**Background**

Cell biology laboratories grow small cultures side by side and view them from below under a microscope. They need a sterile, single-use 24-well culture plate with a loose lid. It is filled by pipette, stacked in a humid incubator at 37 °C, handled by people and robots, and then thrown away. We expect to need 2,000,000 a year.

**Goals**

- 24 separate wells in four rows of six. Each has at least 1.6 cm² of clear, flat floor, takes a 13 mm round cover slip and holds at least 2.8 ml brim-full. Normal fill is up to 1 ml.
- Cells must attach to the floors: water contact angle 45° or less.
- The growth surface lies no more than 3.5 mm above the bench.
- The closed lid lets air reach every well but gives dust no straight path.
- The lid seats one way round only, so that its underside always returns to the same wells. It comes free within 10 mm of lift, with less than 0.5 N.
- There is room to write beside the wells. A pen pressing 3 N on the lid's flat top must neither tip the lid nor push it on to the wells.
- A plate carries six filled plates, about 6 N. Stacked plates must not slide off, scratch the well floors or shut out the air.

**Constraints**

- Footprint to ANSI/SLAS 1: 127.76 × 85.48 mm, ±0.25 mm, corner radii 1.6 to 4.8 mm.
- Gripper flange to ANSI/SLAS 3: 7.62 mm high, at least 1.27 mm wide.
- Plate top, under the lid: 122.5 to 124.5 × 80.5 to 82.3 mm.
- Closed height at most 25 mm; empty mass with lid at most 80 g.
- Survives a 50 N pinch on the long sides of its foot.
- Storage and transport at −20 to 50 °C; wiping with 70% ethanol; sterilised by irradiation. No autoclaving.

## Design

**What sets the sizes**

The footprint, flange and plate top are given, so my freedom lies inside them and in the height. The loads are small: a filled plate is about 72 g plus 24 ml, or 0.94 N, so six make 5.7 N. The hard cases are the 50 N pinch and the 3 N pen over a wide, thin lid.

I start with the well. A floor 15.4 mm across with a 0.15 mm corner radius leaves 15.1 mm truly flat, which is 1.79 cm² and takes the 13 mm cover slip. The wall opens by 1° a side, and a short lead-in widens the mouth to 16.6 mm. At 17 mm deep the well holds 3.29 ml. At 14 mm it would hold only 2.7 ml. One millilitre stands about 5.3 mm deep, which leaves over 11 mm of wall against splashing.

The rims are 17.6 mm across outside. The common pitch for 24 wells is 19.3 mm, and I would like to use it, but four rows then measure 75.5 mm over their rims. The lid needs a rib and seating pads outside them. At the spacing I want, the pad tips would reach 40.3 mm from the middle, while the flat border ends at 40.0 mm. I choose 18.7 mm. I also move the wells 1.9 mm to the left, so the strip for writing beside column 6 is 7.8 mm wide instead of 5.9 mm.

**Cups, not a drilled block**

The simplest base is a block with 24 holes. Between four wells it would be 10 to 11 mm thick, which cools slowly and sinks. Filling those 15 spaces also adds about 99 mm² × 16.2 mm × 15 × 1.05 g/cm³ = 25 g, which breaks the 80 g limit. So each well becomes a cup with its own wall, 0.8 to 1.3 mm thick below the lead-in, joined to its neighbours by webs 0.8 to 1.2 mm thick. The spaces open upwards. A stray drop between two wells can fall into a space, and the rims stand 0.8 mm above the webs.

Floors and deck are 1.2 mm thick; the foot and upper wall are 1.4 mm. The growth surface lies 3 mm above the bench and the underside of the floors 1.8 mm.

The wide foot steps in at 7.62 mm to the upper wall, leaving a flange 1.9 mm wide, 1.3 mm of it flat between its rounded edges. On its own, that thin foot would bend inwards under a pinch. Twelve struts, 1 mm thick at the top and 0.7 mm at the bottom, tie the long sides to the wells of rows A and D. Ten gussets, 1.2 mm thick at the top, tie the foot and wall to the deck; each runs out between two wells, so it makes no lump there. Shallow flutes, 0.15 mm deep, give fingers a hold on the long sides, and their crests stay on the foot's face, where a nest's spring rides.

**A lid that breathes and knows its way round**

A sealed film would keep dust out, but also air. A snap-on lid would need more than the 0.5 N allowed and would jolt the cultures. A loose lid held by its weight, 0.21 N, does the job.

It could rest with its skirt on the flange, but that would choke the air's way in and cover the ledge that grippers use. Instead, twelve small pads land on the base's border, and the skirt ends 5.2 mm above the flange. Air rises between skirt and wall, through about 0.5 mm a side, and dips under a rib round the well field, through 0.3 mm. It then passes between the well rims and low rings under the lid, through 0.5 mm. The rib's gap is the narrowest, yet round its 385 mm length it still gives about 110 mm². The rings divide the condensate into one patch per well.

Eight tapered ribs inside the skirt centre the lid to about 0.3 mm a side. A chamfer in the skirt and a rounded top edge on the base catch a lid that is up to 1.6 mm off.

One corner of the base's upper wall is bevelled, and the lid has a matching bevel. Turned half round, the lid's bevel overlaps a square corner by about 2.5 mm, far more than the play, so the lid sits visibly high.

The pen settles the panel's thickness. Treated as a plate supported on a 115 × 77.6 mm rectangle, with a modulus of 3,200 MPa, a 1.4 mm panel sags 0.166 × 3 × 77.6² / (3,200 × 1.4³) = 0.34 mm. That leaves 0.16 mm above the rims. At 1.2 mm it would sag 0.54 mm and touch them.

**Standing on the plate below**

The lid's top edge has a ledge 1.35 mm wide, and inside it a 45° slope rises 0.8 mm to the window. The next foot drops over the slope and stands on the ledge, with 1.07 mm of bearing on the long sides. Eight lugs limit sideways play to 0.25 mm. With foot and lid at their worst sizes and pushed over, 0.37 mm of bearing remains. The upper plate's floors clear the window by 1 mm. Notches 1.7 mm high in the short sides of the foot stay open by 0.9 mm above the window, so air passes through the stack.

**Material and moulding**

Both pieces are clear medical polystyrene. Polypropylene is too hazy for the microscope, and polycarbonate's resistance to autoclaving isn't needed. Bare polystyrene sheds water, so an outside clean-room finisher treats the well floors with oxygen plasma through a mask, to a contact angle of 10 to 40°. This changes no size.

Thermoforming would thin the sheet in wells deeper than they are wide, and it can't form the struts and gussets. I choose injection moulding. At an estimated 16 s a shot, 2,000,000 bases take about 8,900 hours, more than a year has, so the base needs at least two cavities.

Everything draws straight: 0.6 to 1° on walls and the lid's pads, 10° on its rings and inner rib. The steel between the cups ends in tips 0.8 to 1.1 mm thick, not in feather edges. The base shrinks on to its well pins, so the melt comes through the half below, into the ceiling of a notch in the foot, where the scar can't touch a locating face. The lid shrinks on to the core inside its skirt and is fed through the half above.

**Order of assembly**

Mould both pieces, treat and check the floors, stand the base on its foot, match the bevels, and lower the lid on to its pads. Then pack and irradiate.

**Check against the brief**

- Wells: met. 24, with 1.79 cm² flat (at least 1.6) and 3.29 ml each (at least 2.8); the cover slip fits.
- Contact angle: specified at 10 to 40°; to be tested after treatment.
- Growth surface: met, 3 mm above the bench (at most 3.5).
- Air and dust: there is a path to every well and it has no straight line; the exchange rate is to be tested.
- Lid: one way round, met. It is free after 6.7 mm of the 10 allowed, with 0.21 N against 0.5: met.
- Writing: the strip is there. Near a corner of the window, tipping takes about 0.21 × 39.1 / 1.13 = 7.3 N, so 3 N is met. Sag leaves 0.16 mm by calculation; to be tested.
- Stack: 6 N is 0.5 N a pad. Bearing, sideways hold, floor clearance and air path are met.
- Footprint (127.76 × 85.48 mm, ±0.25), corners (1.8 mm), flange (7.62 mm high, 1.3 mm flat against 1.27) and plate top (123.4 × 81.0 mm at the border): met as drawn.
- Height 22.3 mm (at most 25) and mass 72 g (at most 80): met.
- Pinch: I estimate 22 MPa and 0.27 mm at the weakest place, about half the material's strength; to be tested.
- Temperature, ethanol and irradiation: met by the material, which is good for −40 to 60 °C. Acetone would ruin it.

Some weak spots stay open. The pitch isn't the common one, so readers need this plate's own well positions; the buyer has yet to agree to that. The lid doesn't hold spilled liquid. From between 4 and 5 N, a pen in the middle pushes the rings on to the rims, and about 2.5 N on the outer ledge can tip the lid, so the label must keep pens to the window. A 40 N thumb over one pad puts about 26 MPa on its 1.25 mm square tip; if it bruises in a press test, the pads must be widened. The base fills from one end, so melt fronts meet in the well floors, and the first shots must be searched for weld lines. Before the mould is cut, a flow calculation must show where they fall; if they spoil the view, the gate must move.

design.py (build123d, millimetres) builds the pieces and their assembly, and ends with product, the parts list, where each made piece names the folder of its shop programs. Its other words: bodies: what moves as one, the first standing still; joints: a tree, each at 0 in the pose drawn; loose: taken away before the rest moves; stops: copies that meet at the end of a range; order: each copy with the way it comes from, and how far; show: about six seconds of the product at work; carries: the load of its use; yearly: how many are made in a year; spec: the ratings, loads, sizes and flows of such a product; tolerances: datums, sizes and fits that matter, by piece.

FILE: design.py
"""24-well flat-bottom cell culture plate with a loose, vented lid."""
from math import radians, tan

from build123d import *


WALL, FLOOR_T = 1.4, 1.2  # foot, upper wall and lid; well floors and deck
DRAFT, FINE_DRAFT, BEAD_DRAFT = 1, 0.6, 10
EDGE_R, STEP_R = 0.3, 0.6
LEAD_IN, MOUTH_ANGLE = 0.5, 30  # on the base's top edge, in the lid's skirt and in the well mouths
RING_GAP, BAFFLE_GAP = 0.5, 0.3  # vents under the lid's rings and inner rib
NOTCH_W = 31.6  # air notches in the short sides of lid and foot
NOTCH_H, NOTCH_ANGLE = 1.7, 60

# Foot: ANSI/SLAS 1 footprint, notched below in its short sides, with the tall flange of ANSI/SLAS 3
FOOT_L, FOOT_W, FOOT_R, FOOT_TOL = 127.76, 85.48, 1.8, 0.25
FLANGE_H = 7.62
FLUTES, FLUTE_PITCH = 32, 1
FLUTE_D, FLUTE_DEPTH, FLUTE_H = 1, 0.15, 4  # a nest's spring rides on their crests

# Upper wall, where it leaves the flange: a standard plate top, which the lid goes over
BODY_L, BODY_W, BODY_R, BODY_BEVEL = 123.8, 81.4, 1.8, 5.6
BORDER_Z, DECK_Z = 19.5, 19.2
DECK_MARGIN, DECK_R = 1, 1.2  # sunken deck, outside the well rims
GUSSET_T = 1.2  # gussets from the foot and wall to the deck, each between two wells
GUSSET_TIP, GUSSET_SLOPE = 2.5, 25  # where they run out, from the outer wells' centres
STRUT_T = 1  # struts from the long sides to the nearest wells

COLUMNS, ROWS, PITCH = 6, 4, 18.7
FIELD_X = -1.9  # leaves room for writing beside column 6
FLOOR_D = 15.4
RIM_D = 17.6  # outside, under the lid's rings
RIM_Z, WELL_DEPTH, FLOOR_R = 20, 17, 0.15
BRIDGE_T = 0.8  # thin webs between the cups, at their top
# Growth surface: a bought-in treatment after moulding, which changes no size
GROWTH_SURFACE = {"treatment": "radio-frequency oxygen plasma in vacuum", "by": "outside clean-room finisher",
                  "where": "the well floors, through a mask", "water_contact_angle": [10, 40]}

# Lid, at the skirt's lower edge: a standard plate lid
LID_L, LID_W, LID_R, LID_BEVEL = 127.4, 85, 1.8, 6.6
LID_H, LID_TOL = 9.5, 0.2
LEDGE = 1.35
SLOPE = 0.8  # the 45 degree rise inside it
LUG_X, LUG_Y, LUG_W = 40.6, 22.5, 1  # stacking lugs, with a centring rib under each
LUG_PLAY = 0.25  # a side, inside the next plate's foot
GUIDE_INSET, GUIDE_TIP, GUIDE_ROOT = 1.2, 0.1, 0.6  # axis and radii of the conical centring ribs
RING_D, RING_W = 18.1, 0.9  # condensation rings, on their centre line; they run into each other
RING_H = 0.4
BAFFLE_MARGIN, BAFFLE_W, BAFFLE_R = 1.95, 1, 1.2  # inner rib's centre line, outside the well rims
BAFFLE_FILLET = 0.25
PAD_X, PAD_W = 34.2, 1.3  # spacer pads on the inner rib
STRIP_PAD_X, STRIP_PAD_YS = 60.4, (38.8, -34)  # pads under both ends of the writing strip

FLOOR_Z = RIM_Z - WELL_DEPTH
UNDER_Z, SOFFIT_Z = FLOOR_Z - FLOOR_T, DECK_Z - FLOOR_T
CEILING_Z = RIM_Z + RING_GAP + RING_H
HEIGHT = CEILING_Z + WALL
LID_Z = HEIGHT - LID_H
SPAN_L, SPAN_W = (COLUMNS - 1) * PITCH, (ROWS - 1) * PITCH
FIELD_L, FIELD_W = SPAN_L + RIM_D, SPAN_W + RIM_D
ON_END = (Align.CENTER, Align.CENTER, Align.MIN)


def lean(height, angle=DRAFT):
    """How far a drafted face moves sideways over a height."""
    return height * tan(radians(angle))


def hung(sketch, z, depth, angle=DRAFT):
    """A sketch that hangs from height z, under the middle of the well field, and narrows by its draft."""
    solid = extrude(sketch, depth, taper=angle, mode=Mode.PRIVATE)
    return Pos(FIELD_X, 0) * mirror(solid, Plane.XY.offset(z / 2), mode=Mode.PRIVATE)


def edges_at(shape, z):
    """The edges that lie flat at height z."""
    return shape.edges().filter_by(Plane.XY).filter_by_position(Axis.Z, z - 0.01, z + 0.01)


def keyed(length, width, bevel, radius, inset=0):
    """A rounded rectangle with the corner beside well D6 bevelled."""
    with BuildSketch() as outline:
        Rectangle(length, width)
        chamfer(outline.vertices().group_by(Axis.X)[-1].sort_by(Axis.Y)[0], bevel)
        offset(amount=-inset, kind=Kind.INTERSECTION)
        fillet(outline.vertices(), radius)
    return outline.sketch


def notches(length=FOOT_L + WALL):
    """The room of the air notches through both short sides of a rim that stands on z = 0."""
    with BuildPart() as room:
        with BuildSketch(Plane.YZ):
            Trapezoid(NOTCH_W, NOTCH_H, NOTCH_ANGLE, align=(Align.CENTER, Align.MIN))
        extrude(amount=length / 2, both=True)
    return room.part


def well_room():
    """The inside of one well, standing on its floor."""
    mouth_r = FLOOR_D / 2 + lean(WELL_DEPTH - LEAD_IN)
    with BuildPart() as well:
        Cone(FLOOR_D / 2, mouth_r, WELL_DEPTH - LEAD_IN, align=ON_END)
        fillet(well.edges().sort_by(Axis.Z)[0], FLOOR_R)
        with Locations((0, 0, WELL_DEPTH - LEAD_IN)):
            Cone(mouth_r, mouth_r + lean(LEAD_IN, MOUTH_ANGLE), LEAD_IN, align=ON_END)
    return well.part


def space_room():
    """The four-pointed space between the four middle cups and their bridges."""
    with BuildPart() as space:
        with BuildSketch(mode=Mode.PRIVATE) as square:
            Rectangle(PITCH - BRIDGE_T, PITCH - BRIDGE_T)
        add(hung(square.sketch, RIM_Z, WELL_DEPTH, FINE_DRAFT))
        with Locations((FIELD_X, 0, FLOOR_Z)), GridLocations(PITCH, PITCH, 2, 2):
            Cone(RIM_D / 2 + lean(WELL_DEPTH, FINE_DRAFT), RIM_D / 2, WELL_DEPTH, align=ON_END, mode=Mode.SUBTRACT)
        fillet(edges_at(space, FLOOR_Z).filter_by(GeomType.LINE, reverse=True), FLOOR_R)
    return space.part


def gussets():
    """Three behind each long side and two behind each short side, and the struts; all reach the wells' underside."""
    depth = SOFFIT_Z - UNDER_Z
    reach = GUSSET_TIP + lean(depth, GUSSET_SLOPE)
    with BuildPart() as ribs:
        with BuildSketch(mode=Mode.PRIVATE) as across:
            with GridLocations(2 * PITCH, 0, COLUMNS // 2, 1):
                Rectangle(GUSSET_T, FOOT_W)
        with BuildSketch(mode=Mode.PRIVATE) as along:
            with Locations((-FIELD_X, 0)), GridLocations(0, 2 * PITCH, 1, ROWS // 2):
                Rectangle(FOOT_L, GUSSET_T)
        add([hung(plan.sketch, SOFFIT_Z, depth, FINE_DRAFT) for plan in (across, along)])
        with BuildSketch(Plane(origin=(FIELD_X, 0, UNDER_Z))):
            Rectangle(SPAN_L + 2 * reach, SPAN_W + 2 * reach)
        extrude(amount=depth, taper=GUSSET_SLOPE, mode=Mode.SUBTRACT)

        # A strut from each well of rows A and D to the wall beside it takes the grip
        with BuildSketch(mode=Mode.PRIVATE) as struts:
            with GridLocations(PITCH, 0, COLUMNS, 1):
                Rectangle(STRUT_T, FOOT_W)
        add(hung(struts.sketch, SOFFIT_Z, depth, FINE_DRAFT))
    return ribs.part


def underside_room():
    """The hollow inside the foot and the upper wall, less the gussets."""
    step_z = FLANGE_H - WALL
    with BuildPart() as room:
        with BuildSketch():
            RectangleRounded(FOOT_L - 2 * WALL, FOOT_W - 2 * WALL, STEP_R + EDGE_R)
        extrude(amount=step_z, taper=FINE_DRAFT)
        with BuildSketch(Plane.XY.offset(step_z)):
            add(keyed(BODY_L, BODY_W, BODY_BEVEL, STEP_R + EDGE_R, WALL))
        extrude(amount=SOFFIT_Z - step_z, taper=DRAFT)
        fillet(edges_at(room, step_z), STEP_R)
        fillet(edges_at(room, SOFFIT_Z), EDGE_R)
        add(gussets(), mode=Mode.SUBTRACT)
    return room.part


def make_base():
    with BuildPart() as base:
        # Foot and upper wall
        with BuildSketch():
            RectangleRounded(FOOT_L, FOOT_W, FOOT_R)
        extrude(amount=FLANGE_H, taper=FINE_DRAFT)
        with BuildSketch(Plane.XY.offset(FLANGE_H)):
            add(keyed(BODY_L, BODY_W, BODY_BEVEL, BODY_R))
        extrude(amount=BORDER_Z - FLANGE_H, taper=DRAFT)
        fillet(edges_at(base, FLANGE_H), EDGE_R)
        fillet(edges_at(base, BORDER_Z), LEAD_IN)

        # Grip flutes in the long sides of the foot
        with BuildSketch(mode=Mode.PRIVATE) as flutes:
            across = FOOT_W + FLUTE_D - 2 * (lean(FLANGE_H, FINE_DRAFT) + FLUTE_DEPTH)
            with Locations((-FIELD_X, 0)), GridLocations(FLUTE_PITCH, across, FLUTES, 2):
                Circle(FLUTE_D / 2)
        add(hung(flutes.sketch, FLANGE_H, FLUTE_H, FINE_DRAFT), mode=Mode.SUBTRACT)

        # Hollow underside and air notches
        add(underside_room(), mode=Mode.SUBTRACT)
        add(notches(), mode=Mode.SUBTRACT)

        # Sunken deck
        with BuildSketch(mode=Mode.PRIVATE) as deck:
            RectangleRounded(FIELD_L + 2 * DECK_MARGIN, FIELD_W + 2 * DECK_MARGIN, DECK_R)
        add(hung(deck.sketch, BORDER_Z, BORDER_Z - DECK_Z, BEAD_DRAFT), mode=Mode.SUBTRACT)

        # Well block: rims above the deck, cups below it
        with BuildSketch(Plane(origin=(FIELD_X, 0, DECK_Z))) as cups:
            with GridLocations(PITCH, PITCH, COLUMNS, ROWS):
                Circle(RIM_D / 2 + lean(RIM_Z - DECK_Z, FINE_DRAFT))
        extrude(amount=RIM_Z - DECK_Z, taper=FINE_DRAFT)
        add(hung(cups.sketch_local, DECK_Z, DECK_Z - UNDER_Z, FINE_DRAFT))
        with BuildSketch(mode=Mode.PRIVATE) as block:
            Rectangle(SPAN_L + FLOOR_T, SPAN_W + FLOOR_T)
        add(hung(block.sketch, DECK_Z, DECK_Z - UNDER_Z, FINE_DRAFT))

        # Spaces between the wells, open from above; they leave each cup its own wall and a thin bridge to the next
        space = space_room()
        with GridLocations(PITCH, PITCH, COLUMNS - 1, ROWS - 1):
            add(space, mode=Mode.SUBTRACT)

        # Wells
        well = well_room()
        with Locations((FIELD_X, 0, FLOOR_Z)), GridLocations(PITCH, PITCH, COLUMNS, ROWS):
            add(well, mode=Mode.SUBTRACT)
    return base.part


def condensation_ring():
    """One ring, hanging from z = 0."""
    with BuildPart() as ring:
        with BuildSketch(Plane.XZ):
            with Locations((RING_D / 2, -RING_H / 2)):
                Trapezoid(RING_W, RING_H, 90 - BEAD_DRAFT, rotation=180)
        revolve(axis=Axis.Z)
        fillet(edges_at(ring, -RING_H), EDGE_R)
    return ring.part


def make_lid():
    """The skirt's lower edge lies on z = 0."""
    ceiling, ledge_z = LID_H - WALL, LID_H - SLOPE
    baffle_l, baffle_w = FIELD_L + 2 * BAFFLE_MARGIN, FIELD_W + 2 * BAFFLE_MARGIN
    pad_h = CEILING_Z - BORDER_Z
    baffle_h = pad_h - BAFFLE_GAP
    with BuildPart() as lid:
        # Skirt, stacking ledge and raised window
        with BuildSketch():
            add(keyed(LID_L, LID_W, LID_BEVEL, LID_R))
        extrude(amount=ledge_z, taper=FINE_DRAFT)
        with BuildSketch(Plane.XY.offset(ledge_z)):
            add(keyed(LID_L, LID_W, LID_BEVEL, SLOPE + EDGE_R, LEDGE + lean(ledge_z, FINE_DRAFT)))
        extrude(amount=SLOPE, taper=45)

        # Hollow, with a slope that follows the outer one
        with BuildSketch():
            add(keyed(LID_L, LID_W, LID_BEVEL, SLOPE + EDGE_R, WALL))
        extrude(amount=ceiling, taper=DRAFT, mode=Mode.SUBTRACT)
        chamfer(edges_at(lid, ceiling), SLOPE)
        add(notches(), mode=Mode.SUBTRACT)

        # Stacking lugs on the slope
        with BuildSketch(Plane.XY.offset(ledge_z)):
            with GridLocations(2 * LUG_X, 0, 2, 1):
                Rectangle(LUG_W, FOOT_W - 2 * (WALL + LUG_PLAY))
            with GridLocations(0, 2 * LUG_Y, 1, 2):
                Rectangle(FOOT_L - 2 * (WALL + LUG_PLAY), LUG_W)
            Rectangle(FIELD_L, FIELD_W, mode=Mode.SUBTRACT)
        extrude(amount=SLOPE, taper=BEAD_DRAFT)

        # Centring ribs inside the skirt, and the lead-in below them
        for across_x, across_y in ((2 * LUG_X, LID_W - 2 * GUIDE_INSET), (LID_L - 2 * GUIDE_INSET, 2 * LUG_Y)):
            with GridLocations(across_x, across_y, 2, 2):
                Cone(GUIDE_TIP, GUIDE_ROOT, ceiling, align=ON_END)
        with BuildSketch():
            add(keyed(LID_L, LID_W, LID_BEVEL, SLOPE + EDGE_R + LEAD_IN, WALL - LEAD_IN))
        extrude(amount=2 * LEAD_IN, taper=45, mode=Mode.SUBTRACT)

        # Inner rib, under which the air must dip
        with BuildSketch(mode=Mode.PRIVATE) as baffle:
            RectangleRounded(baffle_l + BAFFLE_W, baffle_w + BAFFLE_W, BAFFLE_R + BAFFLE_W / 2)
        add(hung(baffle.sketch, ceiling, baffle_h, BEAD_DRAFT))
        with BuildSketch(Plane(origin=(FIELD_X, 0, ceiling - baffle_h))):
            offset(baffle.sketch, lean(baffle_h, BEAD_DRAFT) - BAFFLE_W)
        extrude(amount=baffle_h, taper=BEAD_DRAFT, mode=Mode.SUBTRACT)
        fillet(edges_at(lid, ceiling - baffle_h) + edges_at(lid, ceiling), BAFFLE_FILLET)

        # Pads stand on the base's border and hold the vent open
        with BuildSketch(mode=Mode.PRIVATE) as pads:
            with GridLocations(2 * PAD_X, baffle_w, 2, 2):
                Rectangle(PAD_W, PAD_W)
            with GridLocations(baffle_l, 0, 2, 1):
                Rectangle(PAD_W, PAD_W)
            # Those in the corners keep the lid from tipping under a pen
            with GridLocations(baffle_l - BAFFLE_R / 2, baffle_w - BAFFLE_R / 2, 2, 2):
                Circle(PAD_W / 2)
            with Locations([(STRIP_PAD_X - FIELD_X, y) for y in STRIP_PAD_YS]):
                Circle(PAD_W / 2)
        add(hung(pads.sketch, ceiling, pad_h))

        # A condensation ring over each well
        ring = condensation_ring()
        with Locations((FIELD_X, 0, ceiling)), GridLocations(PITCH, PITCH, COLUMNS, ROWS):
            add(ring)
    return lid.part


if __name__ == "__main__":
    assembly = Compound(children=[
        Location((0, 0, 0)) * make_base(),  # Base-1
        Location((0, 0, LID_Z)) * make_lid(),  # Lid-1
    ])

LIFT = 30
LID_N, PLATE_N = 0.21, 0.7  # weights of the lid and of the empty plate
LID_GRIP = [0, lean(LID_H / 2, FINE_DRAFT) - LID_W / 2, LID_Z + LID_H / 2]
OVER_PAD = [FIELD_X + PAD_X, -FIELD_W / 2 - BAFFLE_MARGIN, HEIGHT]
WRITING_FIELD = [(FIELD_X + FIELD_L / 2 + BODY_L / 2) / 2, 0, HEIGHT]
WELL_A1 = [FIELD_X - SPAN_L / 2, SPAN_W / 2, FLOOR_Z]
FOOT_GRIP = [0, -FOOT_W / 2, FLANGE_H - FLUTE_H / 2]
BETWEEN_RIBS = [FIELD_X + PITCH, -FOOT_W / 2, FLANGE_H / 2]  # where the foot is weakest

product = {
    "name": "24-well cell culture plate with lid",
    "yearly": 2000000,
    "pieces": {
        "Base": {"folder": "base", "material": "PS medical", "finish": "clear", "growth_surface": GROWTH_SURFACE},
        "Lid": {"folder": "lid", "material": "PS medical", "finish": "clear"},
    },
    "bodies": {"base": ["Base-1"], "lid": ["Lid-1"]},
    # The skirt guides the lid for its first 7 mm only; above that it is free in the hand
    "joints": [{"name": "lid", "type": "slide", "on": "base", "moves": "lid", "at": [0, 0, BORDER_Z],
                "axis": [0, 0, 1], "range": [0, LIFT], "loose": True}],
    "stops": [{"joint": "lid", "at": 0, "between": ["Lid-1", "Base-1"]}],
    "order": [{"put": ["Base-1"]}, {"put": ["Lid-1"], "from": [0, 0, 1], "travel": LIFT}],
    "show": [{"move": {"lid": LIFT}, "seconds": 2}, {"move": {"lid": LIFT}, "seconds": 2}, {"move": {"lid": 0}, "seconds": 2}],
    "carries": [{"on": ["Lid-1"], "newtons": 6}],  # six filled plates stacked on top
    "tolerances": {
        "Base": {  # the footprint of ANSI/SLAS 1, measured from the A1 corner
            "datums": [[0, (WALL - FOOT_W) / 2, 0], [-SPAN_L / 2, FOOT_W / 2, WALL], [-FOOT_L / 2, SPAN_W / 2, WALL]],
            "features": [{"at": [FOOT_L / 2, SPAN_W / 2, WALL], "place": FOOT_TOL},
                         {"at": [-SPAN_L / 2, -FOOT_W / 2, WALL], "place": FOOT_TOL}]},
        "Lid": {  # the skirt, which bounds the stacking ledge
            "datums": [[0, (WALL - LEAD_IN - LID_W) / 2, 0], [-SPAN_L / 2, LID_W / 2, WALL], [-LID_L / 2, SPAN_W / 2, WALL]],
            "features": [{"at": [LID_L / 2, SPAN_W / 2, WALL], "place": LID_TOL},
                         {"at": [-SPAN_L / 2, -LID_W / 2, WALL], "place": LID_TOL}]}},
    "spec": {
        "size": [128, 86, 22],
        "grams": 72,
        "mates": [["Base-1", "SBS plate"], ["Base-1", "SBS top"], ["Lid-1", "SBS lid"]],
        "loads": [{"on": "Base-1", "newtons": 50, "way": [0, 1, 0], "at": BETWEEN_RIBS},  # one side of a hard pinch
                  {"on": "Lid-1", "newtons": 3, "way": [0, 0, -1], "at": [FIELD_X, 0, HEIGHT]},  # a pen on the window
                  {"on": "Lid-1", "newtons": 40, "way": [0, 0, -1], "at": OVER_PAD}],  # a thumb on the lid's edge
        "wetted": ["Base-1", "Lid-1"],  # the lid by condensate
        "meets": ["water", "ethanol"],  # culture medium in the wells, a 70% ethanol wipe outside
        "range_c": [-40, 60],
        "acts": [
            {"act": "plate grip", "mate": "plate gripper", "grip": "Base-1", "at": FOOT_GRIP,
             "by": ["stiffness of the foot"], "curve": [[0, 0], [0.1, 10]], "source": "estimated from usual values"},
            {"act": "lift", "mate": "bench", "grip": "Base-1", "at": FOOT_GRIP,
             "by": ["weight"], "curve": [[0, PLATE_N], [50, PLATE_N]], "source": "worked"},
            {"act": "write on the lid", "mate": "marker pen", "grip": "Lid-1", "at": WRITING_FIELD, "hold": "Base-1",
             "by": ["the lid on its pads"], "curve": [[0, 0], [0.1, 2]], "source": "estimated from usual values"},
            {"act": "plate lid off", "joint": "lid", "from": 0, "to": LIFT, "grip": "Lid-1", "at": LID_GRIP, "hold": "Base-1",
             "by": [["Lid-1", "Base-1"]], "curve": [[0, LID_N], [LIFT, LID_N]], "source": "worked"},
            {"act": "pipette into a well", "mate": "tip 1000", "grip": "Base-1", "at": WELL_A1, "hold": "Base-1",
             "by": ["the well's floor"], "curve": [[0, 0], [WELL_DEPTH - 0.1, 0], [WELL_DEPTH, 1]],
             "source": "estimated from usual values"},
            {"act": "plate lid on", "joint": "lid", "from": LIFT, "to": 0, "grip": "Lid-1", "at": LID_GRIP, "hold": "Base-1",
             "by": [["Lid-1", "Base-1"]], "curve": [[LIFT, -LID_N], [0, -LID_N]], "source": "worked"},
            {"act": "stack", "mate": "lid of a like plate", "grip": "Base-1", "at": FOOT_GRIP,
             "by": ["weight"], "curve": [[0, -PLATE_N], [SLOPE, -PLATE_N]], "source": "worked"},
            {"act": "plate in nest", "mate": "SBS nest", "grip": "Base-1", "at": FOOT_GRIP,
             "by": ["the nest's spring"], "curve": [[0, -PLATE_N], [2, 3], [5, 1]], "source": "estimated from usual values"},
        ],
    },
}
